**Hand-over after the visit: dry cabinet for a testing laboratory**

The customer stores samples and reagents that spoil in moist air and under ultraviolet or blue light. They want a see-through cabinet desiccator on castors, working at room pressure. Staff must see the goods and read the humidity without opening it. We would build 600 a year.

- **Place:** it stands below a wall cupboard, within 750 mm width, 700 mm depth and 1,300 mm height, handle and castors included, castors turned any way.
- **Moving:** one person rolls it over a level floor. Two people carry it upstairs empty, so 40 kg at most.
- **Goods:** four shelves, each for boxes 400 x 400 mm and 200 mm tall, and for 25 kg. Shelf heights change without tools, in steps of 40 mm or less.
- **Loading:** a full shelf draws out at least 150 mm. With the door open, only that shelf loaded and the others empty, the cabinet must neither tip nor roll away.
- **Drying:** the laboratory buys silica gel in 1.25 kg bags, about 0.7 kg per litre. One bag is one charge, taken out for renewal. It should last a month with the door opened twice a day.
- **Door:** opened with one hand, 35 N at most, and it must stay shut by itself. It folds back at least 170 degrees so that two people can load.
- **Surroundings:** indoors, 0 to 50 °C. Wiped with water and mild detergent.

Our side: we are a laboratory furniture workshop. We have no welding bay, and two people assemble each cabinet with hand tools.

**Design reasoning**

**What the load does**

Four shelves at 25 kg is the request. I size each for 300 N, about a fifth more, because people stack by eye. With gel and an empty cabinet near 35 kg, that is about 159 kg on the floor. By the usual rule that three of four castors share it all, each carries 53 kg, so I buy castors rated at 60 kg. If the stiff frame rocks on two opposite castors, each carries about 80 kg, so a full cabinet must stand on a level floor.

The harder case is a loaded top shelf drawn out with everything else empty. It decides the draw, the rails and the brakes.

**Frame and panels**

A box bonded from thick acrylic looks simplest. Even at 500 x 500 x 1,000 mm, its four sides and top weigh 27 kg in 10 mm sheet. Four steel shelves add 10 kg, which leaves under 3 kg for floor, rails, castors and hardware. I choose a frame of hollow aluminium bars with thin panels. Glass panels lose too: 2.3 m² at 4 mm is 23 kg in glass and 11 kg in acrylic, and those 12 kg would take the cabinet to 47 kg. Amber acrylic also screens the light while the goods stay visible. The floor needs no view, so it is grey ABS.

The body is 555 mm square and 1,080 mm high. Its bars are 25 mm square with 2 mm walls, extruded in 6063 with the glazing grooves in the section. One section has a single groove and serves round the door opening. The other has two grooves at right angles for the remaining edges. A third, 21 mm deep with a rounded edge, makes the door.

We can't weld, and bolted joints would leave leaks to seal. So glass-filled polyamide corners carry 25 mm pegs that are bonded into the bars with 0.15 mm of glue room a face. The bars are sawn square; only the groove lips are mitred, and these mitres are bonded as well.

Acrylic grows more than aluminium: 47e-6 x 1,026 mm x 30 K = 1.4 mm from 20 to 50 °C. Glued panels would fight the frame, so each slides in dry with 2 mm free at every edge. An EPDM wedge, rolled in from inside, presses it onto the outer lip. The wedge's bead is squeezed from 2.6 to 2.0 mm over a small nib, which also keeps it in.

**Drawing a full shelf without tipping**

With the front castors trailing inward, the worst way, their wheels touch the floor 55.5 mm behind the frame's front. A shelf's middle lies at 277.5 mm. Drawn 250 mm, its load would hang 28 mm ahead of the wheels. I stop it at 180 mm, where the load is still 42 mm behind them.

The pull matters as well. I estimate that 75 N at the top shelf, drawn to its stop, lifts the rear castors. Steel on plain aluminium, at a friction of about 0.4, needs 0.4 x 325 N = 130 N. The rails are therefore hard anodised and coated with PTFE. At 0.2 the pull is 65 N, which leaves little margin and must be measured. As the coating wears, the pull climbs back toward 130 N and could bring the cabinet down on whoever draws the shelf. A releasable tie must therefore hold its top to the wall, which costs the customer a wall fixing. The front castors have brakes, and the pair must hold more than that 65 N.

The shelves are stainless 304, 1.21 mm thick, with folded edges and return lips. Across the span, a 400 mm box brings 300 N x (495 / 4 - 400 / 8) mm = 22.1 N m, which on about 203 mm³ gives 109 MPa. In 0.8 mm sheet it would be 153 MPa, over my limit of 138 (0.6 of yield) before the corner notches count. Thirty-six 20 mm holes let vapour through. A tab under each side runs in a slot in the rail and makes both stops; lifted 2.5 mm, the shelf comes out.

Each rail hooks into two folded stainless uprights, slotted every 30 mm, and its load seats the hooks. The uprights stand on the base side bars, close to the castors, so the panels carry none of this. With one shelf drawn, a front upright takes about 400 N. Its lever to the wheel is at most 58 mm, which gives 23 N m, or 18 MPa in the bar.

A 60 mm castor plate can't bolt to a 25 mm bar, since one of its four holes would lie under the floor panel. A 3.42 mm steel gusset bridges each corner, with pressed M5 studs for the castor.

**Keeping the room's air out**

A lever latch would squeeze a gasket harder, but it takes a second action and a further moving part. I use a magnetic strip and a soft folding gasket. The strip pulls 12.7 x 360 mm x 8.7 kPa = 40 N, almost in line with the handle. The gasket pushes back with an estimated 12 N, so the door breaks away at 28 N. The same strip along the whole stile would pull 114 N. Aluminium doesn't attract it, so the post carries a galvanised keeper.

The gasket is a bought V strip, 7 mm high when free and folded to 4 mm, which tolerates some twist in bonded frames. Three butt hinges have their pins just outside the right face, so the gasket lifts off without rubbing and the door swings 191 degrees. Rivets into the bars have closed ends, and the handle screws sit on bonded seals.

The melamine gel tray holds 2.3 litres; a bag fills 1.8. A bought thermo-hygrometer stands on a small bracket behind the door pane, held by its magnet and facing out.

**Making 600 a year**

Extrusion suits this number: one set of dies serves sixteen bars in each cabinet, and jigs for sawing, routing and drilling do the rest. The corners are injection moulded and shaped to leave the mould without side cores. Panels are routed with rounded corners. Shelves are turret punched and folded, with burrs inside the folds. Uprights and gussets are laser cut. The rails are extruded, then milled to leave two hooks. The tray is compression moulded with sloping sides. Handle rod is bent and tapped. Hinges, castors, gussets with their studs, hygrometer, door sign, magnet, gasket and fasteners are bought.

**Order of assembly**

Bond the front frame, then the rear and door frames round their panes. Add the side bars to the front frame and rivet in the uprights while the sides are open. Slide in side panes, top and floor from the rear, and close with the rear frame. Roll in the wedges, rivet on the gussets and bolt on the castors. Fit tray, rails and shelves, and hang the door last.

**Check against the brief**

- **Space:** met. About 636 mm wide and 635 mm deep with castors turned outward and the handle counted; 1,153 mm high.
- **Mass:** met, 35 kg.
- **Boxes:** met. 468 mm between the rail flanges, 515 mm of shelf depth, 224 mm of headroom.
- **Shelf load:** to be tested. The sum above passes, but I estimate 110 MPa in the sides of a drawn shelf and local yielding at the notch roots. Stainless 304 is ductile and can bear that, but a drawn shelf must show no lasting bend after repeated loading with 300 N.
- **Shelf steps:** met, 30 mm, without tools.
- **Draw:** met at 180 mm. Tipping is missed once the rails wear, until the tie is in. Tipping on new rails and brake hold are to be tested.
- **Rolling by one person:** missed with loaded shelves, until they have catches. The push is to be tested.
- **Light:** to be tested on the chosen sheet. The view is met.
- **Humidity reading:** met, through the pane.
- **Gel:** the bag fits, met. The month is to be tested: sixty openings bring in about 60 x 0.31 m³ x 9 g/m³ = 167 g of water, and leakage comes on top. That is already 13% of the gel's weight. The customer must still name the humidity that the goods can bear, so that I can work out what the gel takes up at it.
- **Door:** swing met at 191 degrees. The 28 N and staying shut are to be tested.
- **Temperature:** met for panel growth, 1.4 mm in 4 mm of total room.
- **Cleaning:** met with water and mild detergent. Alcohol crazes acrylic and must be forbidden.
- **Workshop:** no welding, met. Assembly with hand tools: met. Pressing the studs into the gussets would need a bench press, so we buy the gussets with their studs already in.

I accept some weak spots. The frame is bonded round the panels, so they can't be replaced. The rail coating wears, and worn rails must be renewed. The door has no stay, so nobody should lean on it when it is folded back. Somebody will, and I estimate that 80 N down on its free edge tips the empty cabinet sideways. The tie must therefore hold sideways as well. A sign forbids leaning; it is stuck inside the door's pane, where it faces the people loading once the door is folded back. With the loaded top shelf out, I estimate that the untied cabinet stands only to 8 degrees, so shelves are drawn one at a time on a level floor. A jolt at a door sill can slide the shelves against the door. Only the magnet keeps it shut, and full shelves running out could tip the cabinet, so each shelf needs a catch that is released by hand.

I haven't yet put the tie and the shelf catches into the model below, and both hold up its release. For the tie, I must still work out its load when somebody leans on the door, a fitting that holds forward and sideways yet lets go by hand, and a fixing that suits the customer's wall. The customer must also agree to that fixing. Each catch must stay on its rail and hold a full shelf at a jolt, yet let the shelf be lifted 2.5 mm and taken out. That lift leaves only 0.5 mm under the rail's upper flange, so a captive pin there would be in the way.

design.py (build123d, millimetres) builds the pieces and their assembly, and ends with product, the parts list, where each made piece names the folder of its shop programs. Its other words: bodies: what moves as one, the first standing still; joins: how the copies of a body hold; joints: a tree, each at 0 in the pose drawn; after: joints that move first; holds_by: the pair that keeps a setting, or hand, or load; lifts_off: kept on by its weight, or free to be pulled out; loose: taken away before the rest moves; stops: copies that meet at the end of a range; followers: pushed along until they touch; rolls: how it runs on the floor; springs: their two ends; order: each copy with the way it comes from, and how far; show: about six seconds of the product at work; set: formed after fitting; along: threaded on before the wire is fixed; carries: the load of its use; yearly: how many are made in a year; spec: the ratings, loads, sizes and flows of such a product; turn: leaves its place by turning. Part 1 of 2:

FILE: design.py
"""Amber acrylic cabinet desiccator on castors."""
from build123d import *

# Frame: square tube with glazing grooves, between corner blocks
WIDTH, HEIGHT = 555, 1080  # the body is as deep as it is wide
TUBE, EDGE_R = 25, 2
WALL = 2
LIP = 10
LIP_T, GROOVE, DIE_R = 1.5, 6.5, 0.5
NIB, NIB_L = 0.5, 1.2  # on the inner lip
SHORT, LONG = WIDTH - 2 * TUBE, HEIGHT - 2 * TUBE
PEG, PEG_IN, PEG_WALL, PEG_RIB = 25, WALL + 0.15, 3, 1.5  # the pegs' play is their glue line
CORE_WALL, CORE_R, ROOT_R, BLOCK_FLOOR, DRAFT = 2, 1.2, 0.6, 4, 0.6

# Glazing: each panel slides in with 2 of play; a wedge seal, rolled in last from inside, presses it onto the outer lip
PANEL_T, PANEL_ROOM, PANEL_R = 4, 2, 2  # free room to the groove's floor
SEAL_W, SEAL_T, SEAL_NOSE, SEAL_LEAD, SEAL_BEAD = 8, 2.4, 1.4, 2.5, 3.1  # it clicks behind the nib, which squeezes its bead by 23%

# Door
DOOR_T, DOOR_R = 21, 8
MAGNET_W, MAGNET_T, MAGNET_L, KEEPER_T, KEEPER_R, MAGNET_IN = 12.7, 3, 360, 1, 0.3, 12  # 40 N at the handle
# The gasket is a stock V strip, 7 high when free. The shut door folds it to 4, with 12 N at the handle;
# it is drawn folded, 0.8 into the frame
GASKET_W, GASKET_H, GASKET_FOOT, GASKET_T, GASKET_TIP, GASKET_IN = 10, 5, 7, 1.5, 1.3, 1.5
GASKET_LONG, GASKET_SHORT = HEIGHT - 2 * GASKET_IN, WIDTH - 2 * GASKET_IN
DOOR_GAP = MAGNET_T + KEEPER_T
DOOR_SWING = 191  # until the hinge leaves meet
HANDLE_D = 9.525  # nearest stock rod to 10
HANDLE_SPAN, HANDLE_OUT, HANDLE_R, HANDLE_IN, HANDLE_UP = 128, 34, 12, 18, 801
HANDLE_THREAD, HANDLE_TAP, HANDLE_CLEAR, HANDLE_ACCESS = 4, 10, 4.5, 8  # M4, reached through the stile's back
WASHER_D, WASHER_T = 7, 1  # bonded seals under the screws shut the stile to the room

# Butt hinge 50 x 30, flat on the bars
HINGE_L, HINGE_W, HINGE_T, KNUCKLE_D, KNUCKLES, PIN_D = 50, 30, 1.5, 6, 5, 3
HINGE_HOLE_OUT, HINGE_HOLE_UP, HINGE_PITCH = 8.8, 17, 417

# Castor 50 x 18 under a 60 x 60 plate
WHEEL_D, WHEEL_W, CASTOR_H, TRAIL, HUB, AXLE_D, RACE_D, RACE_H = 50, 18, 70, 23, 22, 6, 38, 8
PLATE, PLATE_T, PLATE_HOLES, PLATE_HOLE_D = 60, 2, 48, 6.2
PEDAL_PIVOT, PEDAL_L, PEDAL_SWING, PEDAL_SHOE = (-33, -14.5), 38, 15, (-5, -7)
AXLE_Z = WHEEL_D / 2 - CASTOR_H
CASTOR_IN = 32.5

# Brake latch: the pedal's hardened tooth snaps over the greased wedge of a sprung plunger; a lug in each leg of the fork stops it both ways
TOOTH_L, TIP_R, LUG_OUT, LUG_D = 9, 0.6, 7, 3
PLUNGER_D, PLUNGER_HEAD, PLUNGER_X, PLUNGER_STROKE, STEM_D, STEM_L = 7.7, 4.9, -19.5, 1, 4, 12.3
SPRING_D, SPRING_WIRE, SPRING_FREE, SPRING_L = 7.5, 1.5, 12, 10.5  # four active coils, ends ground
SLEEVE_D, SLEEVE_L, SLEEVE_FLOOR, LATCH_PLAY = 9.5, 16.5, 2.5, 0.06
TOOTH_OFF, TOOTH_ON = (Vector(1, 0).rotate(Axis.Z, s * PEDAL_SWING / 2) for s in (-1, 1))
SPRING_SEAT = Location((PLUNGER_X + SPRING_L, 0, PEDAL_PIVOT[1]), (0, -90, 0))  # z points at the pedal

# Gussets that carry the castors on M5 studs, measured from the frame's outer corner
GUSSET_T, GUSSET_IN, GUSSET_LEG, GUSSET_TIP, GUSSET_R, GUSSET_RIVET_INS = 3.42, 1, 110, 30, 3, (80, 100)
GUSSET_CLEAR = 4.8  # the rivets' play takes up where the bars were bonded
STUD_D, STUD_L = 5, 12

# The bars' walls take blind rivets and ST2.9 tapping screws
GUSSET_RIVET_D, UPRIGHT_RIVET_D, RIVET_PLAY = 4, 3.2, 0.1
SCREW_D, SCREW_L, SCREW_PILOT, SCREW_CLEAR, SCREW_HEAD = 2.9, 9.5, 2.3, 3.3, 5.5

# Uprights, rails and shelves
UPRIGHT_W, UPRIGHT_SPAN, SLOT_PITCH, SLOTS, FIRST_SLOT = 22, 420, 30, 34, 47
UPRIGHT_LEG, UPRIGHT_T, UPRIGHT_PLAY, SLOT_W, SLOT_H = 12, 1.21, 1, 9, 3.5  # it stands on the base bar, with play at the top
TAB_W, TAB_L, TAB_R, TAB_HOLE_IN, TAB_HOLE_W, TAB_HOLE_L = 16, 12, 2, 20, 3.4, 5
# The rails are hard anodised and coated with PTFE, so that a loaded shelf slides before the cabinet tips
RAIL_L, RAIL_H, RAIL_W, RAIL_T, RAIL_BACK = 531, 20, 17, 2, 2.5
HOOK_W, HOOK_THROAT, HOOK_RISE = 8, 1.6, 6
SHELF_W, SHELF_D, SHELF_EDGE, SHELF_PITCH, SHELVES, FIRST_SHELF_SLOT = 495, 515, 12, 240, 4, 2
SHELF_T = 1.21
SHELF_SIDE = SHELF_EDGE + 1  # the sides alone run on the rails
EDGE_LIP, SIDE_LIP = 5, 6  # return lips stiffen the flanges, and give the sides a smooth sole
# A tab under each side runs in a slot of its rail, and keeps the drawn shelf's middle behind the front hooks and wheels.
# Lifted by STOP_H, the shelf comes right out.
SHELF_DRAW, STOP_W, STOP_H, STOP_RELIEF, STOP_SLOT_W = 180, 10, 2.5, 2, 4
STOP_Y = SHELF_DRAW / 2  # behind the shelf's middle, where a drawn side bends little
STOP_SLOT_L = SHELF_DRAW + STOP_W + 0.3  # the tab's corners meet the slot's round ends
VENT_D, VENT_PITCH, VENT_GROUPS = 20, 50, (300, 310)
BEND_R, SHELF_NOTCH, NOTCH_R = 1.25, 6, 3

# Gel tray
TRAY_W, TRAY_H, TRAY_RIM, TRAY_RIM_H, TRAY_R, TRAY_SLOPE, TRAY_FRONT = 295, 40, 2, 6, 14, 8, 65
TRAY_D, TRAY_T = 240, 3

# Thermo-hygrometer and its bracket
METER_W, METER_H, METER_T, METER_X, METER_Y, METER_UP = 52, 39, 15, 207.5, 8.5, 1010.5
BEZEL_W, BEZEL_H, BEZEL_RIM, BEZEL_AT, KEY_W, KEY_H, KEY_X = 43, 26, 3.5, (-3.5, 3.5), 6, 6, 22
METER_MAGNET_D = 15
BRACKET_W, BRACKET_T = 20, 1.21
BRACKET_TOP, BRACKET_LEDGE, BRACKET_HOLE_IN, BRACKET_HOLES = 14, 7, 9.5, 10

# Warning sign, inside the door's pane and level with the hygrometer
SIGN_W, SIGN_H, SIGN_T, SIGN_X = 80, 40, 0.8, -192

# Places in the product
SIDE, FRONT = WIDTH / 2, DOOR_T + DOOR_GAP
BACK, MID_Y = FRONT + WIDTH, FRONT + WIDTH / 2
BOTTOM = CASTOR_H + GUSSET_T
TOP, MID_Z, HANDLE_Z, METER_Z = BOTTOM + HEIGHT, BOTTOM + HEIGHT / 2, BOTTOM + HANDLE_UP, BOTTOM + METER_UP
HINGE_Y = DOOR_T + DOOR_GAP / 2
RAIL_X = SHORT / 2 - UPRIGHT_T
RAIL_ZS = [BOTTOM + FIRST_SLOT + FIRST_SHELF_SLOT * SLOT_PITCH + k * SHELF_PITCH + RAIL_T - RAIL_H for k in range(SHELVES)]
FLOOR_Z = BOTTOM + LIP_T + PANEL_T
BRACKET_Y, BRACKET_Z = METER_Y + METER_T + BRACKET_T, TOP - TUBE
BRACKET_H = BRACKET_Z - METER_Z + METER_H / 2 + BRACKET_T
SLOT_ZS = [FIRST_SLOT + SLOT_H / 2 + k * SLOT_PITCH - HEIGHT / 2 for k in range(SLOTS)]
BOTH = (-1, 1)
QUARTERS = [(sx, sy) for sy in BOTH for sx in BOTH]  # front left, front right, rear left, rear right
GUSSET_RIVETS = [point for u in GUSSET_RIVET_INS for point in ((u, TUBE / 2), (TUBE / 2, u))]
GUSSET_STUDS = [(CASTOR_IN + sx * PLATE_HOLES / 2, CASTOR_IN + sy * PLATE_HOLES / 2) for sx, sy in QUARTERS]
GUSSET_CORNERS = [(x, y, GUSSET_R) for x, y in ((GUSSET_TIP, GUSSET_LEG), (GUSSET_LEG, GUSSET_TIP), (GUSSET_LEG, GUSSET_IN),
                                                (GUSSET_IN, GUSSET_IN), (GUSSET_IN, GUSSET_LEG))]
X, Y, Z = Vector(1, 0, 0), Vector(0, 1, 0), Vector(0, 0, 1)
UP, DOWN = (Align.CENTER, Align.CENTER, Align.MIN), (Align.CENTER, Align.CENTER, Align.MAX)

# Holes in the bars: mouth, way in, diameter. Each goes through one wall.
HINGE_HOLE_ZS = [k * HINGE_PITCH + s * HINGE_HOLE_UP for k in (-1, 0, 1) for s in BOTH]
GUSSET_HOLES = [((TUBE / 2, 0, s * (SIDE - u)), Y, GUSSET_RIVET_D + RIVET_PLAY) for s in BOTH for u in GUSSET_RIVET_INS]
UPRIGHT_HOLES = [((TUBE, TAB_HOLE_IN, s * UPRIGHT_SPAN / 2), -X, UPRIGHT_RIVET_D + RIVET_PLAY) for s in BOTH]
POST_HOLES = [((HINGE_HOLE_OUT - DOOR_GAP / 2, 0, z), Y, SCREW_PILOT) for z in HINGE_HOLE_ZS]
STILE_HOLES = [((0, HINGE_Y - HINGE_HOLE_OUT, z), X, SCREW_PILOT) for z in HINGE_HOLE_ZS]
HANDLE_HOLES = [((HANDLE_IN, y, HANDLE_Z - MID_Z + s * HANDLE_SPAN / 2), way, d)
                for y, way, d in ((0, Y, HANDLE_CLEAR), (DOOR_T, -Y, HANDLE_ACCESS)) for s in BOTH]
METER_HOLES = [((TUBE, BRACKET_Y - BRACKET_HOLE_IN, METER_X + s * BRACKET_HOLES / 2), -X, SCREW_PILOT) for s in BOTH]

# Extruded sections, with corners as x, y, radius and a bar's outer edge at the origin
GROOVE_LIPS = [(TUBE + LIP, 0, DIE_R), (TUBE + LIP, LIP_T, DIE_R), (TUBE, LIP_T, 0), (TUBE, LIP_T + GROOVE, 0),
               (TUBE + LIP - NIB_L, LIP_T + GROOVE, 0), (TUBE + LIP - NIB_L, LIP_T + GROOVE - NIB, 0.4),
               (TUBE + LIP, LIP_T + GROOVE - NIB, DIE_R), (TUBE + LIP, 2 * LIP_T + GROOVE, DIE_R), (TUBE, 2 * LIP_T + GROOVE, DIE_R)]


def oblong(depth, inset, edge_r, least_r):
    """A line that runs round inside a tube's outline."""
    return [(inset, inset, max(edge_r - inset, least_r)), (TUBE - inset, inset, least_r),
            (TUBE - inset, depth - inset, least_r), (inset, depth - inset, least_r)]


def tube_section(depth, edge_r, grooves):
    """Outline and void of a bar with one groove, or with a second one square to it."""
    far_side = [(y, x, r) for x, y, r in GROOVE_LIPS[::-1]] if grooves == 2 else [(0, depth, DIE_R)]
    return [(0, 0, edge_r), *GROOVE_LIPS, (TUBE, depth, DIE_R), *far_side], oblong(depth, WALL, edge_r, DIE_R)


FRONT_SECTION, EDGE_SECTION = tube_section(TUBE, EDGE_R, 1), tube_section(TUBE, EDGE_R, 2)
DOOR_SECTION = tube_section(DOOR_T, DOOR_R, 1)
SEAL_SECTION = [(LIP - x, y, r) for x, y, r in (
    (SEAL_W, (SEAL_T - SEAL_NOSE) / 2, DIE_R), (SEAL_W - SEAL_LEAD, 0, 0), (NIB_L, 0, 0), (NIB_L, NIB, 0), (0, NIB, 0), (0, SEAL_BEAD, DIE_R),
    (NIB_L, SEAL_BEAD, DIE_R), (NIB_L, SEAL_T, 0), (SEAL_W - SEAL_LEAD, SEAL_T, 0), (SEAL_W, (SEAL_T + SEAL_NOSE) / 2, DIE_R))]
SEAL_LONG, SEAL_SIDE, SEAL_SHORT = LONG - 2 * PANEL_ROOM, SHORT - 2 * PANEL_ROOM, SHORT - 2 * LIP
GASKET_SECTION = [(0, 0, 0), (GASKET_FOOT, 0, 0), (GASKET_FOOT, GASKET_T, DIE_R), (GASKET_FOOT / 2, GASKET_T, 0),
                  (GASKET_W, GASKET_H - GASKET_TIP, DIE_R), (GASKET_W - GASKET_TIP / 4, GASKET_H, DIE_R), (0, GASKET_T, DIE_R)]
RAIL_SECTION = [(0, 0, DIE_R), (RAIL_W, 0, DIE_R), (RAIL_W, RAIL_T, DIE_R), (RAIL_BACK, RAIL_T, DIE_R),
                (RAIL_BACK, RAIL_H - RAIL_T, DIE_R), (RAIL_W, RAIL_H - RAIL_T, DIE_R), (RAIL_W, RAIL_H, DIE_R),
                (-HOOK_THROAT, RAIL_H, DIE_R), (-HOOK_THROAT, RAIL_H + HOOK_RISE, DIE_R), (-HOOK_THROAT - RAIL_T, RAIL_H + HOOK_RISE, DIE_R),
                (-HOOK_THROAT - RAIL_T, RAIL_H - RAIL_T, RAIL_T), (0, RAIL_H - RAIL_T, 0)]


def rounded(corners):
    with BuildSketch() as section:
        Polygon(*[c[:2] for c in corners], align=None)
        for x, y, radius in corners:
            if radius:
                fillet(section.vertices().sort_by_distance((x, y, 0))[0], radius)
    return section.sketch


def folded(width, legs, thickness):
    """Sheet folded to a U: its back on y = 0, its legs toward -y."""
    with BuildSketch() as section:
        with Locations((0, -legs)):
            RectangleRounded(width, 2 * legs, BEND_R + thickness)
            RectangleRounded(width - 2 * thickness, 2 * (legs - thickness), BEND_R, mode=Mode.SUBTRACT)
        Rectangle(width, legs, align=(Align.CENTER, Align.MAX), mode=Mode.INTERSECT)
    return section.sketch


def bar(section, length, holes=()):
    """The tube is cut square; the lips of its grooves are mitred."""
    with BuildPart() as piece:
        with BuildSketch():
            add(rounded(section[0]))
            add(rounded(section[1]), mode=Mode.SUBTRACT)
        extrude(amount=length / 2, both=True)
        for way in (X, Y):
            for end in BOTH:
                split(bisect_by=Plane(way * TUBE + Z * end * length / 2, z_dir=way + Z * end), keep=Keep.BOTTOM)
        for mouth, way, d in holes:
            with Locations(Plane(mouth, z_dir=way)):
                Cylinder(d / 2, 2 * WALL, align=UP, mode=Mode.SUBTRACT)
    return piece.part


def make_latch_post():
    return bar(FRONT_SECTION, LONG)


def make_hinge_post():
    return bar(FRONT_SECTION, LONG, POST_HOLES)


def make_rear_post():
    return bar(EDGE_SECTION, LONG)


def make_top_front_bar():
    return bar(FRONT_SECTION, SHORT)


def make_top_side_bar():
    return bar(EDGE_SECTION, SHORT, UPRIGHT_HOLES)


def make_top_rear_bar():
    return bar(EDGE_SECTION, SHORT)


def make_base_front_bar():
    return bar(FRONT_SECTION, SHORT, GUSSET_HOLES)


def make_base_side_bar():
    return bar(EDGE_SECTION, SHORT, GUSSET_HOLES + UPRIGHT_HOLES)


def make_base_rear_bar():
    return bar(EDGE_SECTION, SHORT, GUSSET_HOLES)


def make_handle_stile():
    return bar(DOOR_SECTION, LONG, HANDLE_HOLES)


def make_hinge_stile():
    return bar(DOOR_SECTION, LONG, STILE_HOLES)


def make_door_head():
    return bar(DOOR_SECTION, SHORT, METER_HOLES)


def make_door_sill():
    return bar(DOOR_SECTION, SHORT)


def ribbed_peg(depth, edge_r):
    """A peg along x: two walls, a rib and a web, pocketed from both halves of the mould."""
    wide, high = depth - 2 * PEG_IN, TUBE - 2 * PEG_IN
    pocket = (wide - PEG_RIB) / 2 - PEG_WALL
    with BuildPart() as peg:
        with BuildSketch(Plane.XY.offset(TUBE / 2)):
            with Locations((TUBE + (PEG - 1) / 2, depth / 2)):
                Rectangle(PEG + 1, wide)
            chamfer(vertices().group_by(Axis.X)[-1], 1)
        extrude(amount=high / 2, both=True, taper=DRAFT)
        for y, z in ((0, 0), (depth, 0), (0, TUBE), (depth, TUBE)):
            edge = peg.edges().filter_by(Axis.X).sort_by_distance((TUBE + PEG / 2, y, z))[0]
            fillet(edge, DIE_R if y or z else max(edge_r - WALL, DIE_R))
        for s in BOTH:
            with BuildSketch(Plane.XY.offset(TUBE / 2 + s * CORE_WALL / 2)):
                with Locations((TUBE + (PEG - PEG_WALL) / 2, depth / 2)):
                    with GridLocations(0, pocket + PEG_RIB, 1, 2):
                        RectangleRounded(PEG - PEG_WALL - 0.4, pocket, CORE_R)
            extrude(amount=s * high / 2, taper=-DRAFT, mode=Mode.SUBTRACT)
        fillet([e for web in peg.faces().filter_by(Plane.XY).sort_by(Axis.Z)[1:-1] for e in web.edges()], ROOT_R)
    return peg.part


def corner(depth, edge_r, side_pegs):
    """A block that is cored through its upright peg."""
    with BuildPart() as block:
        with BuildSketch(Plane.XY.offset(TUBE / 2)):
            add(rounded(oblong(depth, 0, edge_r, 0)))
        extrude(amount=TUBE / 2, both=True, taper=DRAFT)
        fillet([e for e in block.edges().group_by(Axis.Z)[0] if min(e.center().X, e.center().Y) < edge_r], edge_r - 0.5)
        root = Pos(Z=TUBE) * rounded(oblong(depth, PEG_IN - ROOT_R, edge_r, CORE_R + ROOT_R)).wire()
        with BuildSketch(Plane(root @ 0, z_dir=root % 0)):  # a sunk radius round the upright peg's root
            Circle(ROOT_R)
        sweep(path=root, mode=Mode.SUBTRACT)
        peg = ribbed_peg(depth, edge_r)
        add([peg, peg.mirror(Plane((0, 0, 0), z_dir=X - Y))][:side_pegs])
        with BuildSketch(Plane.XY.offset(TUBE)):
            add(rounded(oblong(depth, PEG_IN, edge_r, CORE_R)))
        extrude(amount=PEG, taper=DRAFT)
        with BuildSketch(Plane.XY.offset(TUBE + PEG)):
            add(rounded(oblong(depth, PEG_IN + CORE_WALL, edge_r, CORE_R)))
        extrude(amount=BLOCK_FLOOR - TUBE - PEG, taper=DRAFT, mode=Mode.SUBTRACT)
        fillet(block.faces().sort_by_distance((TUBE / 2, depth / 2, BLOCK_FLOOR))[0].edges(), ROOT_R)
    return block.part


def make_body_corner():
    return corner(TUBE, EDGE_R, 2)


def make_door_corner():
    return corner(DOOR_T, DOOR_R, 1)


def make_gusset():
    with BuildPart() as gusset:
        with BuildSketch():
            add(rounded(GUSSET_CORNERS[::-1]))
            with Locations(GUSSET_RIVETS):
                Circle(GUSSET_CLEAR / 2, mode=Mode.SUBTRACT)
            with Locations(GUSSET_STUDS):
                Circle(STUD_D / 2, mode=Mode.SUBTRACT)
        extrude(amount=-GUSSET_T)
    return gusset.part


def panel(length):
    with BuildPart() as piece:
        with BuildSketch():
            RectangleRounded(SHORT - 2 * PANEL_ROOM, length - 2 * PANEL_ROOM, PANEL_R)
        extrude(amount=PANEL_T)
    return piece.part


def make_pane():
    return panel(LONG)


def make_top_pane():
    return panel(SHORT)


def make_floor():
    return panel(SHORT)


def soft_profile(section, length, mitred=False):
    """A length of seal or gasket."""
    with BuildPart() as piece:
        with BuildSketch():
            add(rounded(section))
        extrude(amount=length / 2, both=True)
        for end in BOTH * mitred:
            split(bisect_by=Plane(Z * end * length / 2, z_dir=X + Z * end), keep=Keep.BOTTOM)
    return piece.part


def make_long_seal():
    return soft_profile(SEAL_SECTION, SEAL_LONG)


def make_side_seal():
    return soft_profile(SEAL_SECTION, SEAL_SIDE)


def make_short_seal():
    return soft_profile(SEAL_SECTION, SEAL_SHORT)


def make_long_gasket():
    return soft_profile(GASKET_SECTION, GASKET_LONG, mitred=True)


def make_short_gasket():
    return soft_profile(GASKET_SECTION, GASKET_SHORT, mitred=True)


def make_magnet_tape():
    with BuildPart() as tape:
        Box(MAGNET_W, MAGNET_T, MAGNET_L)
    return tape.part


def make_keeper():
    with BuildPart() as keeper:
        with BuildSketch():
            RectangleRounded(MAGNET_W, KEEPER_T, KEEPER_R)
        extrude(amount=MAGNET_L / 2, both=True)
    return keeper.part


def make_handle():
    half = HANDLE_SPAN / 2
    with BuildPart() as handle:
        with BuildLine(Plane.YZ):
            FilletPolyline((0, -half), (-HANDLE_OUT, -half), (-HANDLE_OUT, half), (0, half), radius=HANDLE_R)
        with BuildSketch(Plane.XZ):
            with Locations((0, -half)):
                Circle(HANDLE_D / 2)
        sweep()
        with BuildSketch(Plane.XZ):  # tapped M4
            with GridLocations(0, HANDLE_SPAN, 1, 2):
                Circle(HANDLE_THREAD / 2)
        extrude(amount=HANDLE_TAP, mode=Mode.SUBTRACT)
    return handle.part


def make_upright():
    with BuildPart() as upright:
        with BuildSketch(Plane.XY.offset(-LONG / 2)):
            add(folded(UPRIGHT_W, UPRIGHT_LEG, UPRIGHT_T))
        extrude(amount=LONG - UPRIGHT_PLAY)
        with BuildSketch(Plane.XZ):  # the web runs on as a tab at each end
            RectangleRounded(TAB_W, LONG + 2 * TAB_L, TAB_R)
        extrude(amount=UPRIGHT_T)
        with BuildSketch(Plane.XZ):
            with Locations([(0, z) for z in SLOT_ZS]):
                Rectangle(SLOT_W, SLOT_H)
            with GridLocations(0, HEIGHT - 2 * TAB_HOLE_IN, 1, 2):
                SlotOverall(TAB_HOLE_L, TAB_HOLE_W, rotation=90)
        extrude(amount=UPRIGHT_T, mode=Mode.SUBTRACT)
    return upright.part


def make_rail():
    with BuildPart() as rail:
        with BuildSketch():
            add(rounded(RAIL_SECTION))
        extrude(amount=RAIL_L / 2, both=True)
        with BuildSketch(Plane.YZ):  # the rib is milled away but for two hooks
            Rectangle(4 * RAIL_H, RAIL_L)
            with GridLocations(0, UPRIGHT_SPAN, 1, 2):
                Rectangle(4 * RAIL_H, HOOK_W, mode=Mode.SUBTRACT)
        extrude(amount=-RAIL_W, mode=Mode.SUBTRACT)
        with BuildSketch(Plane.XZ):
            with Locations((RAIL_BACK + STOP_SLOT_W / 2, 0)):
                SlotOverall(STOP_SLOT_L, STOP_SLOT_W, rotation=90)
        extrude(amount=-RAIL_T - DIE_R, mode=Mode.SUBTRACT)
    return rail.part


def make_shelf():
    heel = BEND_R + SHELF_T - SHELF_SIDE  # where a side bends into its lip
    with BuildPart() as shelf:
        for plane, width, length, flange, lip in ((Plane.XZ, SHELF_W, SHELF_D, SHELF_SIDE, SIDE_LIP), (Plane.YZ, SHELF_D, SHELF_W, SHELF_EDGE, EDGE_LIP)):
            with BuildSketch(plane):
                with Locations((0, -flange / 2)):
                    RectangleRounded(width, flange, BEND_R + SHELF_T)
                    RectangleRounded(width - 2 * SHELF_T, flange - 2 * SHELF_T, BEND_R, mode=Mode.SUBTRACT)
                    Rectangle(width - 2 * lip, flange, align=(Align.CENTER, Align.MAX), mode=Mode.SUBTRACT)
            extrude(amount=length / 2 - SHELF_NOTCH, both=True)
        fillet([shelf.edges().filter_by(Axis.Z).sort_by_distance((sx * (SHELF_W / 2 - SHELF_NOTCH), sy * (SHELF_D / 2 - SHELF_NOTCH), 0))[0]
                for sx, sy in QUARTERS], NOTCH_R)
        with BuildSketch(Plane.YZ):  # the stop tabs stay straight between two reliefs
            with Locations((STOP_Y, heel)):
                Rectangle(STOP_W + 2 * STOP_RELIEF, SHELF_SIDE, align=(Align.CENTER, Align.MAX))
                with GridLocations(STOP_W + STOP_RELIEF, 0, 2, 1):
                    Circle(STOP_RELIEF / 2)
        extrude(amount=SHELF_W, both=True, mode=Mode.SUBTRACT)
        with Locations([(s * (SHELF_W - SHELF_T) / 2, STOP_Y, heel) for s in BOTH]):
            Box(SHELF_T, STOP_W, heel + SHELF_SIDE + STOP_H, align=DOWN)
        with GridLocations(*VENT_GROUPS, 2, 2):
            with GridLocations(VENT_PITCH, VENT_PITCH, 3, 3):
                Hole(VENT_D / 2)
    return shelf.part


def make_tray():
    with BuildPart() as tray:
        with BuildSketch(Plane.XY.offset(TRAY_H)):
            RectangleRounded(TRAY_W - 2 * TRAY_RIM, TRAY_D - 2 * TRAY_RIM, TRAY_R - TRAY_RIM)
        extrude(amount=-TRAY_H, taper=TRAY_SLOPE)
        fillet(tray.edges().group_by(Axis.Z)[0], 2 * TRAY_T)
        with BuildSketch(Plane.XY.offset(TRAY_H)):
            RectangleRounded(TRAY_W, TRAY_D, TRAY_R)
        extrude(amount=-TRAY_RIM_H, taper=TRAY_SLOPE / 2)
        with BuildSketch(Plane.XY.offset(TRAY_H)):
            RectangleRounded(TRAY_W - 2 * (TRAY_RIM + TRAY_T), TRAY_D - 2 * (TRAY_RIM + TRAY_T), TRAY_R - TRAY_RIM - TRAY_T)
        extrude(amount=TRAY_T - TRAY_H, taper=TRAY_SLOPE, mode=Mode.SUBTRACT)
        fillet(tray.faces().filter_by(Plane.XY).sort_by(Axis.Z)[1].edges(), TRAY_T)
    return tray.part


def make_bracket():
    """Web along x with its back on y = 0; the top flange at +x, the ledge at -x."""
    with BuildPart() as bracket:
        with BuildSketch():
            add(folded(BRACKET_H, BRACKET_TOP, BRACKET_T))
            with Locations((0, -BRACKET_LEDGE)):
                Rectangle(BRACKET_H, BRACKET_TOP, align=Align.MAX, mode=Mode.SUBTRACT)
        extrude(amount=BRACKET_W / 2, both=True)
        with Locations(Plane.YZ.offset(BRACKET_H / 2)):
            with Locations([(-BRACKET_HOLE_IN, s * BRACKET_HOLES / 2) for s in BOTH]):
                Hole(SCREW_CLEAR / 2, BRACKET_T)
    return bracket.part


# Bought parts. The hygrometer faces +z.
def make_meter_case():
    with BuildPart() as case:
        with BuildSketch():
            RectangleRounded(METER_W, METER_H, 2)
        extrude(amount=-METER_T)
        fillet(case.edges().group_by(Axis.Z)[0], 1.5)
        with BuildSketch():
            with Locations(BEZEL_AT):
                Rectangle(BEZEL_W, BEZEL_H)
            with Locations([(KEY_X, BEZEL_AT[1] + s * (KEY_H + 1) / 2) for s in BOTH]):
                Rectangle(KEY_W + 0.4, KEY_H + 0.4)
        extrude(amount=-2, mode=Mode.SUBTRACT)
        add(make_meter_magnet(), mode=Mode.SUBTRACT)
    return case.part


def make_meter_magnet():
    with BuildPart() as magnet:
        with Locations((0, 0, -METER_T)):  # flush in the back, it clings to the bracket
            Cylinder(METER_MAGNET_D / 2, MAGNET_T, align=UP)
    return magnet.part


def make_meter_bezel():
    with BuildPart() as bezel:
        with BuildSketch():
            with Locations(BEZEL_AT):
                Rectangle(BEZEL_W, BEZEL_H)
                Rectangle(BEZEL_W - 2 * BEZEL_RIM, BEZEL_H - 2 * BEZEL_RIM, mode=Mode.SUBTRACT)
        extrude(amount=-2)
    return bezel.part


def make_meter_window():
    with BuildPart() as window:
        with Locations((*BEZEL_AT, -2)):
            Box(BEZEL_W - 2 * BEZEL_RIM, BEZEL_H - 2 * BEZEL_RIM, 1.5, align=UP)
    return window.part


def make_meter_key():
    with BuildPart() as key:
        with Locations((KEY_X, BEZEL_AT[1], -2)):
            Box(KEY_W, KEY_H, 2.6, align=UP)
    return key.part


def make_warning_sign():
    with BuildPart() as sign:
        Box(SIGN_W, SIGN_T, SIGN_H)
    return sign.part


def hinge_leaf(side):
    """Open flat on z = 0, the pin along y; the fixed leaf at -x has the pin."""
    pitch = HINGE_L / KNUCKLES
    with BuildPart() as leaf:
        with BuildSketch():
            with Locations((side * (HINGE_W + KNUCKLE_D + 0.4) / 4, 0)):
                RectangleRounded((HINGE_W - KNUCKLE_D - 0.4) / 2, HINGE_L, HINGE_T / 2)
        extrude(amount=HINGE_T)
        for k in range(side > 0, KNUCKLES, 2):
            with Locations((0, (k + 0.5) * pitch - HINGE_L / 2)):
                with Locations((side * KNUCKLE_D / 2, 0)):
                    Box(KNUCKLE_D, pitch - 0.15, HINGE_T, align=UP)
                with Locations((0, 0, KNUCKLE_D / 2)):
                    Cylinder(KNUCKLE_D / 2, pitch - 0.15, rotation=(90, 0, 0))
        with Locations((0, 0, KNUCKLE_D / 2)):
            Cylinder(PIN_D / 2 + 0.03 * (side > 0), HINGE_L, rotation=(90, 0, 0), mode=Mode.SUBTRACT if side > 0 else Mode.ADD)
        with Locations([(side * HINGE_HOLE_OUT, s * HINGE_HOLE_UP, HINGE_T) for s in BOTH]):
            CounterSinkHole(SCREW_CLEAR / 2, SCREW_HEAD / 2, counter_sink_angle=90)
    return leaf.part


def make_fixed_leaf():
    return hinge_leaf(-1)


def make_door_leaf():
    return hinge_leaf(1)


def make_castor_plate():
    with BuildPart() as plate:
        with BuildSketch():
            RectangleRounded(PLATE, PLATE, 5)
            with GridLocations(PLATE_HOLES, PLATE_HOLES, 2, 2):
                Circle(PLATE_HOLE_D / 2, mode=Mode.SUBTRACT)
        extrude(amount=-PLATE_T)
        Cylinder(RACE_D / 2 - 2, PLATE_T + RACE_H / 2 - 0.1, align=DOWN)  # upper ball race
        Cylinder(AXLE_D / 2 + 1, 2 * PLATE_T + RACE_H + 2, align=DOWN)  # king pin, riveted under the fork
        with Locations((0, 0, -2 * PLATE_T - RACE_H - 0.1)):
            Cylinder(AXLE_D, 2, align=DOWN)
    return plate.part


def castor_fork(brake):
    """The wheel trails toward -x."""
    crown = -PLATE_T - RACE_H
    with BuildPart() as fork:
        with Locations((0, 0, crown + RACE_H / 2)):  # pressed dome, cut away on a slant
            Cylinder(RACE_D / 2, WHEEL_D, align=DOWN)
        fillet(fork.edges().sort_by(Axis.Z)[-1], RACE_H / 2)
        with Locations((0, 0, crown - PLATE_T)):
            Cylinder(RACE_D / 2 - PLATE_T, WHEEL_D, align=DOWN, mode=Mode.SUBTRACT)
            with Locations((-RACE_D / 2, 0)):
                Box(RACE_D, HUB, WHEEL_D, align=DOWN, mode=Mode.SUBTRACT)
        split(bisect_by=Plane((RACE_D / 2, 0, crown - RACE_H / 2), z_dir=(-2, 0, 3)))
        for s in BOTH:  # legs
            with BuildSketch(Plane.XZ.offset(s * HUB / 2)):
                with Locations((-3, crown - PLATE_T / 2)):
                    Rectangle(RACE_D / 2, PLATE_T)
                with Locations((-TRAIL, AXLE_Z)):
                    Circle(1.3 * AXLE_D)
                if brake:
                    with Locations(PEDAL_PIVOT):
                        Circle(4.5)
                make_hull()
            extrude(amount=s * PLATE_T)
            with BuildSketch(Plane.XZ.offset(s * (HUB / 2 + PLATE_T))):  # head and nut of the axle bolt
                with Locations((-TRAIL, AXLE_Z)):
                    RegularPolygon(0.8 * AXLE_D, 6, major_radius=False)
            extrude(amount=s * 4)
        with BuildSketch(Plane.XZ):
            with Locations([(-TRAIL, AXLE_Z)] + [PEDAL_PIVOT] * brake):
                Circle(AXLE_D / 2)
        extrude(amount=HUB / 2, both=True)
        Cylinder(AXLE_D / 2 + 1.1, 4 * RACE_H, mode=Mode.SUBTRACT)
        if brake:
            with Locations(SPRING_SEAT * Pos(Z=-SLEEVE_FLOOR)):  # the sleeve guides the plunger at head and stem
                Cylinder(SLEEVE_D / 2, SLEEVE_L, align=UP)
                Cylinder((STEM_D + LATCH_PLAY) / 2, SLEEVE_L, align=UP, mode=Mode.SUBTRACT)
            with Locations(SPRING_SEAT):
                Cylinder((PLUNGER_D + LATCH_PLAY) / 2, SLEEVE_L, align=UP, mode=Mode.SUBTRACT)
            with BuildSketch(Plane.XZ):  # the lugs cross these holes from wall to wall
                with Locations(Vector(PEDAL_PIVOT) + (TOOTH_ON + TOOTH_OFF) * LUG_OUT / 2):
                    Circle(LUG_D / 2 + TOOTH_ON.Y * LUG_OUT)
            extrude(amount=HUB, both=True, mode=Mode.SUBTRACT)
    return fork.part


def make_braked_fork():
    return castor_fork(True)


def make_plain_fork():
    return castor_fork(False)


def make_wheel():
    with BuildPart() as wheel:
        with Locations(Location((-TRAIL, 0, AXLE_Z), (90, 0, 0))):
            Cylinder(WHEEL_D / 2, WHEEL_W)
            fillet(wheel.edges().filter_by(GeomType.CIRCLE), 4)
            Cylinder(WHEEL_D / 3, WHEEL_W, mode=Mode.SUBTRACT)
            Cylinder(WHEEL_D / 3, WHEEL_W / 2)
            Cylinder(AXLE_D + 1, HUB - 0.4)
            Cylinder(AXLE_D / 2 + 0.1, HUB, mode=Mode.SUBTRACT)
    return wheel.part


def make_pedal():
    with BuildPart() as pedal:
        for tip, radius in (((-PEDAL_L, -5), 1.3), (PEDAL_SHOE, 1.3), (TOOTH_OFF * TOOTH_L, TIP_R)):  # tread, the shoe that meets the tyre, and tooth
            with BuildSketch(Plane.XZ):
                with Locations(PEDAL_PIVOT):
                    Circle(4)
                    with Locations(tip):
                        Circle(radius)
                make_hull()
            extrude(amount=HUB / 2 - 0.4, both=True)
        with BuildSketch(Plane.XZ):
            with Locations(Vector(PEDAL_PIVOT) + TOOTH_OFF * LUG_OUT):
                Circle(LUG_D / 2)
        extrude(amount=HUB / 2 + PLATE_T, both=True)
        with BuildSketch(Plane.XZ):
            with Locations(PEDAL_PIVOT):
                Circle((AXLE_D + LATCH_PLAY) / 2)
        extrude(amount=HUB, both=True, mode=Mode.SUBTRACT)
    return pedal.part


def make_brake_plunger():
    """A head with a right-angled wedge, on a stem that runs through the spring."""
    with BuildPart() as plunger:
        with BuildSketch(Plane.XZ):
            add(rounded([(-PLUNGER_HEAD, 0, 0), (PLUNGER_HEAD, 0, 0), (0, PLUNGER_HEAD, TIP_R)]))
        extrude(amount=PLUNGER_D, both=True)
        Cylinder(PLUNGER_D / 2, PLUNGER_HEAD, align=UP, mode=Mode.INTERSECT)
        Cylinder(STEM_D / 2, STEM_L, align=DOWN)
    return plunger.part


def make_brake_spring():
    with BuildPart() as spring:
        Cylinder(SPRING_D / 2, SPRING_L, align=UP)
        Hole(SPRING_D / 2 - SPRING_WIRE)
    return spring.part


def closed_rivet(d, grip):
    """A blind rivet as set; its far end is shut, so that no air passes."""
    with BuildPart() as rivet:
        Cylinder(d, d / 3, align=UP)
        fillet(rivet.edges().sort_by(Axis.Z)[-1], d / 4)
        Cylinder(d / 2, grip + 1.5 * d, align=DOWN)
        with Locations((0, 0, -grip)):
            Cylinder(d * 2 / 3, d / 2, align=DOWN)
    return rivet.part


def make_stud():
    with BuildPart() as stud:
        Cylinder(STUD_D / 2, STUD_L, align=UP)
        chamfer(stud.edges().sort_by(Axis.Z)[-1], 0.6)
    return stud.part


def make_castor_nut():
    """DIN 6923 M5, without its teeth"""
    with BuildPart() as nut:
        with BuildSketch():
            RegularPolygon(4, 6, major_radius=False)
        extrude(amount=5)
        Cylinder(5.9, 1, align=UP)
        Hole(STUD_D / 2)
    return nut.part


def tapping_screw(sunk):
    top = 0 if sunk else 2.4
    with BuildPart() as screw:
        if sunk:
            Cone(SCREW_D / 2, SCREW_HEAD / 2, (SCREW_HEAD - SCREW_D) / 2, align=DOWN)
        else:
            Cylinder(SCREW_HEAD / 2, top, align=UP)
            fillet(screw.edges().sort_by(Axis.Z)[-1], 1)
        Cylinder(SCREW_D / 2, SCREW_L, align=DOWN)
        chamfer(screw.edges().sort_by(Axis.Z)[0], 1)
        with BuildSketch(Plane.XY.offset(top)):
            Rectangle(SCREW_D, SCREW_D / 4)
            Rectangle(SCREW_D / 4, SCREW_D)
        extrude(amount=-SCREW_D / 3, mode=Mode.SUBTRACT)
    return screw.part


def make_handle_screw():
    """ISO 4762 M4 x 10."""
    with BuildPart() as screw:
        Cylinder(3.5, HANDLE_THREAD, align=UP)
        Cylinder(HANDLE_THREAD / 2, 10, align=DOWN)
        with BuildSketch(Plane.XY.offset(HANDLE_THREAD)):
            RegularPolygon(1.5, 6, major_radius=False)
        extrude(amount=-2.2, mode=Mode.SUBTRACT)
    return screw.part


def make_sealing_washer():
    with BuildPart() as washer:
        Cylinder(WASHER_D / 2, WASHER_T, align=UP)
        Hole(HANDLE_THREAD / 2 + 0.05)
    return washer.part


def at(origin, x_way, y_way):
    return Plane(origin, x_dir=x_way, z_dir=x_way.cross(y_way)).location


def facing(origin, way):
    return Plane(origin, z_dir=way).location


def corner_place(sx, sy, sz):
    ways = (X * -sx, Y * -sy)
    return at((sx * SIDE, MID_Y + sy * SIDE, MID_Z + sz * HEIGHT / 2), *(ways if sx * sy * sz < 0 else ways[::-1]))

# Glazed faces, z pointing inward: door, left, right, rear; top, floor
TALL_FACES = [at((0, 0, MID_Z), -X, Z), at((-SIDE, MID_Y, MID_Z), Y, Z), at((SIDE, MID_Y, MID_Z), -Y, Z), at((0, BACK, MID_Z), X, Z)]
FLAT_FACES = [at((0, MID_Y, TOP), -X, Y), at((0, MID_Y, BOTTOM), X, Y)]
SEAL_IN = LIP_T + GROOVE
LONG_SEALS, SIDE_SEALS = ([face * at((s * SHORT / 2, 0, SEAL_IN), X * -s, -Z) for face in faces for s in BOTH] for faces in (TALL_FACES, FLAT_FACES))
SHORT_SEALS = [face * at((0, s * length / 2, SEAL_IN), Y * -s, -Z) for faces, length in ((TALL_FACES, LONG), (FLAT_FACES, SHORT)) for face in faces for s in BOTH]
GUSSETS = [corner_place(sx, sy, -1) for sx, sy in QUARTERS]
CASTORS = [Location((sx * (SIDE - CASTOR_IN), MID_Y + sy * (SIDE - CASTOR_IN), CASTOR_H), (0, 0, sy * 90)) for sx, sy in QUARTERS]
SPRINGS, PLUNGERS = ([place * SPRING_SEAT * Pos(Z=z) for place in CASTORS[:2]] for z in (0, SPRING_L))
STUDS = [place * facing(point, -Z) for place in GUSSETS for point in GUSSET_STUDS]
HINGES = [at((SIDE, HINGE_Y, MID_Z + k * HINGE_PITCH), -Y, -Z) for k in (-1, 0, 1)]
HINGE_SEATS = [facing((SIDE + HINGE_T, HINGE_Y + s * HINGE_HOLE_OUT, MID_Z + z), X) for s in BOTH for z in HINGE_HOLE_ZS]
BRACKET_SEATS = [facing((METER_X + s * BRACKET_HOLES / 2, BRACKET_Y - BRACKET_HOLE_IN, BRACKET_Z - BRACKET_T), -Z) for s in BOTH]
HANDLE_SEATS = [facing((HANDLE_IN - SIDE, WALL, HANDLE_Z + s * HANDLE_SPAN / 2), Y) for s in BOTH]
METER = at((METER_X, METER_Y, METER_Z), X, Z)
SHELF_ZS = [z + RAIL_T + SHELF_SIDE for z in RAIL_ZS]
STRIP_X = MAGNET_IN + MAGNET_W / 2 - SIDE

if __name__ == "__main__":
    rear_post, top_side_bar, base_side_bar = make_rear_post(), make_top_side_bar(), make_base_side_bar()
    body_corner, door_corner, gusset = make_body_corner(), make_door_corner(), make_gusset()
    pane, long_seal, side_seal, short_seal = make_pane(), make_long_seal(), make_side_seal(), make_short_seal()
    upright, rail, shelf = make_upright(), make_rail(), make_shelf()
    fixed_leaf, door_leaf, hinge_screw = make_fixed_leaf(), make_door_leaf(), tapping_screw(sunk=True)
    plate, wheel, braked_fork, plain_fork, pedal = make_castor_plate(), make_wheel(), make_braked_fork(), make_plain_fork(), make_pedal()
    sealing_washer, stud, castor_nut = make_sealing_washer(), make_stud(), make_castor_nut()
    gusset_rivet, upright_rivet = closed_rivet(GUSSET_RIVET_D, GUSSET_T + WALL), closed_rivet(UPRIGHT_RIVET_D, UPRIGHT_T + WALL)
    handle_screw, bracket_screw = make_handle_screw(), tapping_screw(sunk=False)
    assembly = Compound(children=[
        at((-SIDE, FRONT, MID_Z), Y, X) * make_latch_post(),  # Latch post-1
        at((SIDE, FRONT, MID_Z), Y, -X) * make_hinge_post(),  # Hinge post-1
        *[at((s * SIDE, BACK, MID_Z), -Y, X * -s) * rear_post for s in BOTH],  # Rear post
        at((0, FRONT, TOP), Y, -Z) * make_top_front_bar(),  # Top front bar-1
        at((0, BACK, TOP), -Y, -Z) * make_top_rear_bar(),  # Top rear bar-1
        *[at((s * SIDE, MID_Y, TOP), X * -s, -Z) * top_side_bar for s in BOTH],  # Top side bar
        at((0, FRONT, BOTTOM), Y, Z) * make_base_front_bar(),  # Base front bar-1
        at((0, BACK, BOTTOM), -Y, Z) * make_base_rear_bar(),  # Base rear bar-1
        *[at((s * SIDE, MID_Y, BOTTOM), X * -s, Z) * base_side_bar for s in BOTH],  # Base side bar
        *[corner_place(sx, sy, sz) * body_corner for sz in BOTH for sx, sy in QUARTERS],  # Body corner
        *[face * Pos(Z=LIP_T) * pane for face in TALL_FACES],  # Pane
        FLAT_FACES[0] * Pos(Z=LIP_T) * make_top_pane(),  # Top pane-1
        FLAT_FACES[1] * Pos(Z=LIP_T) * make_floor(),  # Floor-1
        *[place * long_seal for place in LONG_SEALS],  # Long seal
        *[place * side_seal for place in SIDE_SEALS],  # Side seal
        *[place * short_seal for place in SHORT_SEALS],  # Short seal
        Pos(STRIP_X, FRONT - KEEPER_T / 2, MID_Z) * make_keeper(),  # Keeper strip-1
        at((-SIDE, 0, MID_Z), X, Y) * make_handle_stile(),  # Handle stile-1
        at((SIDE, 0, MID_Z), -X, Y) * make_hinge_stile(),  # Hinge stile-1
        at((0, 0, TOP), -Z, Y) * make_door_head(),  # Door head-1
        at((0, 0, BOTTOM), Z, Y) * make_door_sill(),  # Door sill-1
        *[at((sx * SIDE, 0, MID_Z + sz * HEIGHT / 2), X * -sx if sx == sz else Z * -sz, Y) * door_corner for sx, sz in QUARTERS],  # Door corner
        *[at((s * GASKET_SHORT / 2, DOOR_T, MID_Z), X * -s, Y) * make_long_gasket() for s in BOTH],  # Long gasket
        *[at((0, DOOR_T, MID_Z + s * GASKET_LONG / 2), Z * -s, Y) * make_short_gasket() for s in BOTH],  # Short gasket
        Pos(STRIP_X, DOOR_T + MAGNET_T / 2, MID_Z) * make_magnet_tape(),  # Magnet tape-1
        Pos(SIGN_X, LIP_T + PANEL_T + SIGN_T / 2, METER_Z) * make_warning_sign(),  # Warning sign-1
        Pos(HANDLE_IN - SIDE, 0, HANDLE_Z) * make_handle(),  # Handle-1
        *[place * sealing_washer for place in HANDLE_SEATS],  # Sealing washer
        *[place * Pos(Z=WASHER_T) * handle_screw for place in HANDLE_SEATS],  # Handle screw, thread lock
        at((METER_X, BRACKET_Y, BRACKET_Z - BRACKET_H / 2), Z, Y) * make_bracket(),  # Bracket-1
        *[place * bracket_screw for place in BRACKET_SEATS],  # Bracket screw
        METER * make_meter_case(),  # Hygrometer case-1
        METER * make_meter_magnet(),  # Hygrometer magnet-1
        METER * make_meter_bezel(),  # Hygrometer bezel-1
        METER * make_meter_window(),  # Hygrometer window-1
        *[METER * Pos(Y=s * (KEY_H + 1) / 2) * make_meter_key() for s in BOTH],  # Hygrometer key
        *[place * fixed_leaf for place in HINGES],  # Fixed leaf
        *[place * door_leaf for place in HINGES],  # Door leaf
        *[place * hinge_screw for place in HINGE_SEATS],  # Hinge screw
        *[at((sx * RAIL_X, MID_Y + sy * UPRIGHT_SPAN / 2, MID_Z), Y * sx, X * -sx) * upright for sx, sy in QUARTERS],  # Upright
        *[facing((sx * RAIL_X, MID_Y + sy * UPRIGHT_SPAN / 2, z), X * -sx) * upright_rivet for sx, sy in QUARTERS for z in (BOTTOM + TAB_HOLE_IN, TOP - TAB_HOLE_IN)],  # Upright rivet
        *[at((s * RAIL_X, MID_Y, z), X * -s, Z) * rail for z in RAIL_ZS for s in BOTH],  # Rail
        *[Pos(0, MID_Y, z) * shelf for z in SHELF_ZS],  # Shelf
        Pos(0, TRAY_FRONT + TRAY_D / 2, FLOOR_Z) * make_tray(),  # Tray-1
        *[place * gusset for place in GUSSETS],  # Gusset
        *[place * facing((*point, -GUSSET_T), -Z) * gusset_rivet for place in GUSSETS for point in GUSSET_RIVETS],  # Gusset rivet
        *[place * stud for place in STUDS],  # Stud
        *[place * plate for place in CASTORS[:2]],  # Front castor plate
        *[place * braked_fork for place in CASTORS[:2]],  # Front castor fork
        *[place * wheel for place in CASTORS[:2]],  # Front castor wheel
        *[place * pedal for place in CASTORS[:2]],  # Front castor pedal
        *[place * make_brake_plunger() for place in PLUNGERS],  # Front castor plunger
        *[place * make_brake_spring() for place in SPRINGS],  # Front castor spring
        *[place * plate for place in CASTORS[2:]],  # Rear castor plate
        *[place * plain_fork for place in CASTORS[2:]],  # Rear castor fork
        *[place * wheel for place in CASTORS[2:]],  # Rear castor wheel
        *[place * Pos(Z=GUSSET_T + PLATE_T) * castor_nut for place in STUDS],  # Castor nut
    ])


def copies(name, *numbers):
    return [f"{name}-{n}" for n in numbers]


def made(material, finish, *names):
    return {name: {"folder": name.lower().replace(" ", "_"), "material": material, "finish": finish} for name in names}


def unit(name, **parts):
    return {part.replace("_", " "): {"bought": name, "material": m, "finish": f, "grams": g} for part, (m, f, g) in parts.items()}


def put(names, way, travel=40):
    return {"put": [names] if isinstance(names, str) else names, "from": way, "travel": travel}


def group(name, first, *steps):
    return {"group": name, "steps": [{"put": [first]}, *steps]}


def frame(name, sill, head, sides, blocks, *panes, on_head=()):
    """An upright frame; its pane drops in before the head goes on."""
    return [group(f"{name} head", head, *on_head, put(blocks[2], -X), put(blocks[3], X)),
            group(name, sill, put(blocks[0], -X), put(blocks[1], X), put(sides, Z), *[put(pane, Z, HEIGHT) for pane in panes], put(f"@{name} head", Z))]


def seals(k):
    """Of glazed face k: the two that run through, then the two that butt between them."""
    return (copies("Long seal", *range(1, 9)) + copies("Side seal", 1, 2, 3, 4))[2 * k:2 * k + 2] + copies("Short seal", 2 * k + 1, 2 * k + 2)


def roll_in(k):
    places = (LONG_SEALS + SIDE_SEALS)[2 * k:2 * k + 2] + SHORT_SEALS[2 * k:2 * k + 2]
    return [put(copy, Plane(place).x_dir, 2 * SEAL_W) for copy, place in zip(seals(k), places)]


CORNERS = {"Base": copies("Body corner", 1, 2, 3, 4), "Top": copies("Body corner", 5, 6, 7, 8)}
HANDLE_SCREWS, BRACKET_SCREWS = copies("Handle screw, thread lock", 1, 2), copies("Bracket screw", 1, 2)
POSTS = ["Latch post-1", "Hinge post-1", "Rear post-1", "Rear post-2"]
STILES, DOOR_BARS = ["Handle stile-1", "Hinge stile-1"], ["Door sill-1", "Door head-1"]
# The bars round each glazed face, in opposite pairs
SURROUNDS = [STILES + DOOR_BARS, *[POSTS[k::2] + [f"{level} side bar-{k + 1}" for level in CORNERS] for k in (0, 1)],
             POSTS[2:] + [f"{level} rear bar-1" for level in CORNERS],
             *[copies(f"{level} side bar", 1, 2) + [f"{level} front bar-1", f"{level} rear bar-1"] for level in CORNERS]]
RAILS = [copies("Rail", 2 * k + 1, 2 * k + 2) for k in range(SHELVES)]
METER_PARTS = ["Hygrometer case-1", "Hygrometer magnet-1", "Hygrometer bezel-1", "Hygrometer window-1", *copies("Hygrometer key", 1, 2)]
GASKETS = copies("Long gasket", 1, 2) + copies("Short gasket", 1, 2)
CASTOR_UNITS = [(f"{end} castor", n) for end in ("Front", "Rear") for n in (1, 2)]
DOOR_OPEN = {"door": 110}
DOOR_FORCES = ["Magnet tape-1", ["Long gasket-1", "Latch post-1"], ["Door leaf-2", "Fixed leaf-2"]]
HANDLE_GRIP = [HANDLE_IN - SIDE, -HANDLE_OUT, HANDLE_Z]
GUSSET_UNIT = f"steel gusset {GUSSET_T} thick, laser cut to drawing, zinc plated, with four M5 x {STUD_L} studs pressed in"

product = {
    "name": "Amber acrylic cabinet desiccator on castors",
    "yearly": 600,
    "pieces": {
        **made("aluminium 6063-T6", "aluminium", "Latch post", "Hinge post", "Rear post", "Top front bar", "Top side bar", "Top rear bar",
               "Base front bar", "Base side bar", "Base rear bar", "Handle stile", "Hinge stile", "Door head", "Door sill", "Rail"),
        **made("PA6-GF30", "black plastic", "Body corner", "Door corner"),
        **made("acrylic", "clear #f03c08", "Pane", "Top pane"),
        **made("ABS", "grey plastic", "Floor"),
        **made("rubber EPDM", "light grey rubber", "Long seal", "Side seal", "Short seal"),
        **made("galvanised steel DX51D", "zinc steel", "Keeper strip"),
        **unit(GUSSET_UNIT, Gusset=("mild steel S235", "zinc steel", 229)),
        **unit(f"engraved self-adhesive ABS sign {SIGN_W} x {SIGN_H} x {SIGN_T}: do not lean on the open door",
               Warning_sign=("ABS", "white plastic", 3)),
        **made("stainless steel 304", "stainless steel", "Upright", "Shelf"),
        **made("stainless steel 304", "polished stainless steel", "Handle"),
        **made("stainless steel 430", "stainless steel", "Bracket"),
        **made("melamine", "white plastic", "Tray"),
        **unit("self-adhesive flexible ferrite magnet tape 12.7 x 3 x 360, pull 40 N", Magnet_tape=("ferrite magnet", "black", 50)),  # ferrite in rubber
        **unit("digital thermo-hygrometer 52 x 39 x 15 with its own LR44 cell", Hygrometer_case=("ABS", "white plastic", 23),
               Hygrometer_magnet=("ferrite magnet", "black", 2), Hygrometer_key=("ABS", "black plastic", 0.1),
               Hygrometer_bezel=("ABS", "black plastic", 1), Hygrometer_window=("glass", "#8a9088 plastic", 4)),
        **unit("butt hinge 50 x 30 x 1.5, steel, 2 screws a leaf, 6 kg a pair", Fixed_leaf=("zinc steel", "zinc steel", 15), Door_leaf=("zinc steel", "zinc steel", 10)),
        **unit("apparatus castor 50 x 18, grey polyurethane, domed fork, plate 60 x 60, pedal brake, 60 kg, "
               f"with its latch spring of 60 N/mm, free length {SPRING_FREE}, 90 to 135 N", Front_castor_plate=("zinc steel", "zinc steel", 86),
               Front_castor_plunger=("hardened steel", "hardened steel", 2.3), Front_castor_spring=("spring steel", "zinc steel", 1.6),
               Front_castor_fork=("zinc steel", "zinc steel", 111), Front_castor_wheel=("rubber PU", "grey", 33), Front_castor_pedal=("zinc steel", "zinc steel", 26)),
        **unit("apparatus castor 50 x 18, grey polyurethane, domed fork, plate 60 x 60, 60 kg", Rear_castor_plate=("zinc steel", "zinc steel", 86),
               Rear_castor_fork=("zinc steel", "zinc steel", 93), Rear_castor_wheel=("rubber PU", "grey", 33)),
        **{f"{name} gasket": {"bought": f"self-adhesive EPDM sponge V-profile weather strip 9 x 7, for gaps of 3 to 5, mitred to {length:g}",
                              "material": "foam", "finish": "black foam", "grams": grams} for name, length, grams in (("Long", GASKET_LONG, 8), ("Short", GASKET_SHORT, 4))},
        "Hinge screw": {"bought": "countersunk tapping screw ISO 7050 ST2.9 x 9.5", "material": "zinc steel", "finish": "zinc steel", "grams": 0.4,
                        "threads": [{"male": True, "d": SCREW_D, "pitch": -1.1, "from": [0, 0, -HINGE_T], "to": [0, 0, -SCREW_L]}]},
        "Sealing washer": {"bought": "bonded seal M4, 4.1 x 7 x 1, nitrile", "material": "zinc steel", "finish": "zinc steel", "grams": 0.2},
        "Upright rivet": {"bought": "closed-end blind rivet ISO 15973 3.2 x 8, grip 2 to 3.5", "material": "aluminium", "finish": "aluminium", "grams": 0.4, "set": True},
        "Gusset rivet": {"bought": "closed-end blind rivet ISO 15973 4 x 11, grip 5 to 6.5", "material": "aluminium", "finish": "aluminium", "grams": 0.8, "set": True},
        "Stud": {"bought": GUSSET_UNIT, "material": "zinc steel", "finish": "zinc steel", "grams": 1.8,
                 "threads": [{"male": True, "d": STUD_D, "pitch": 0.8, "from": [0, 0, GUSSET_T], "to": [0, 0, STUD_L]}]},
        "Castor nut": {"bought": "serrated flange nut M5, class 8, zinc plated, DIN 6923", "material": "steel, class 8", "finish": "zinc steel", "grams": 2.1,
                       "threads": [{"male": False, "d": STUD_D, "pitch": 0.8, "from": [0, 0, 0], "to": [0, 0, 5]}]},
        "Bracket screw": {"bought": "TAPPING 2.9x9.5"},
        "Handle screw, thread lock": {"bought": "ISO4762 M4x10"},
    },
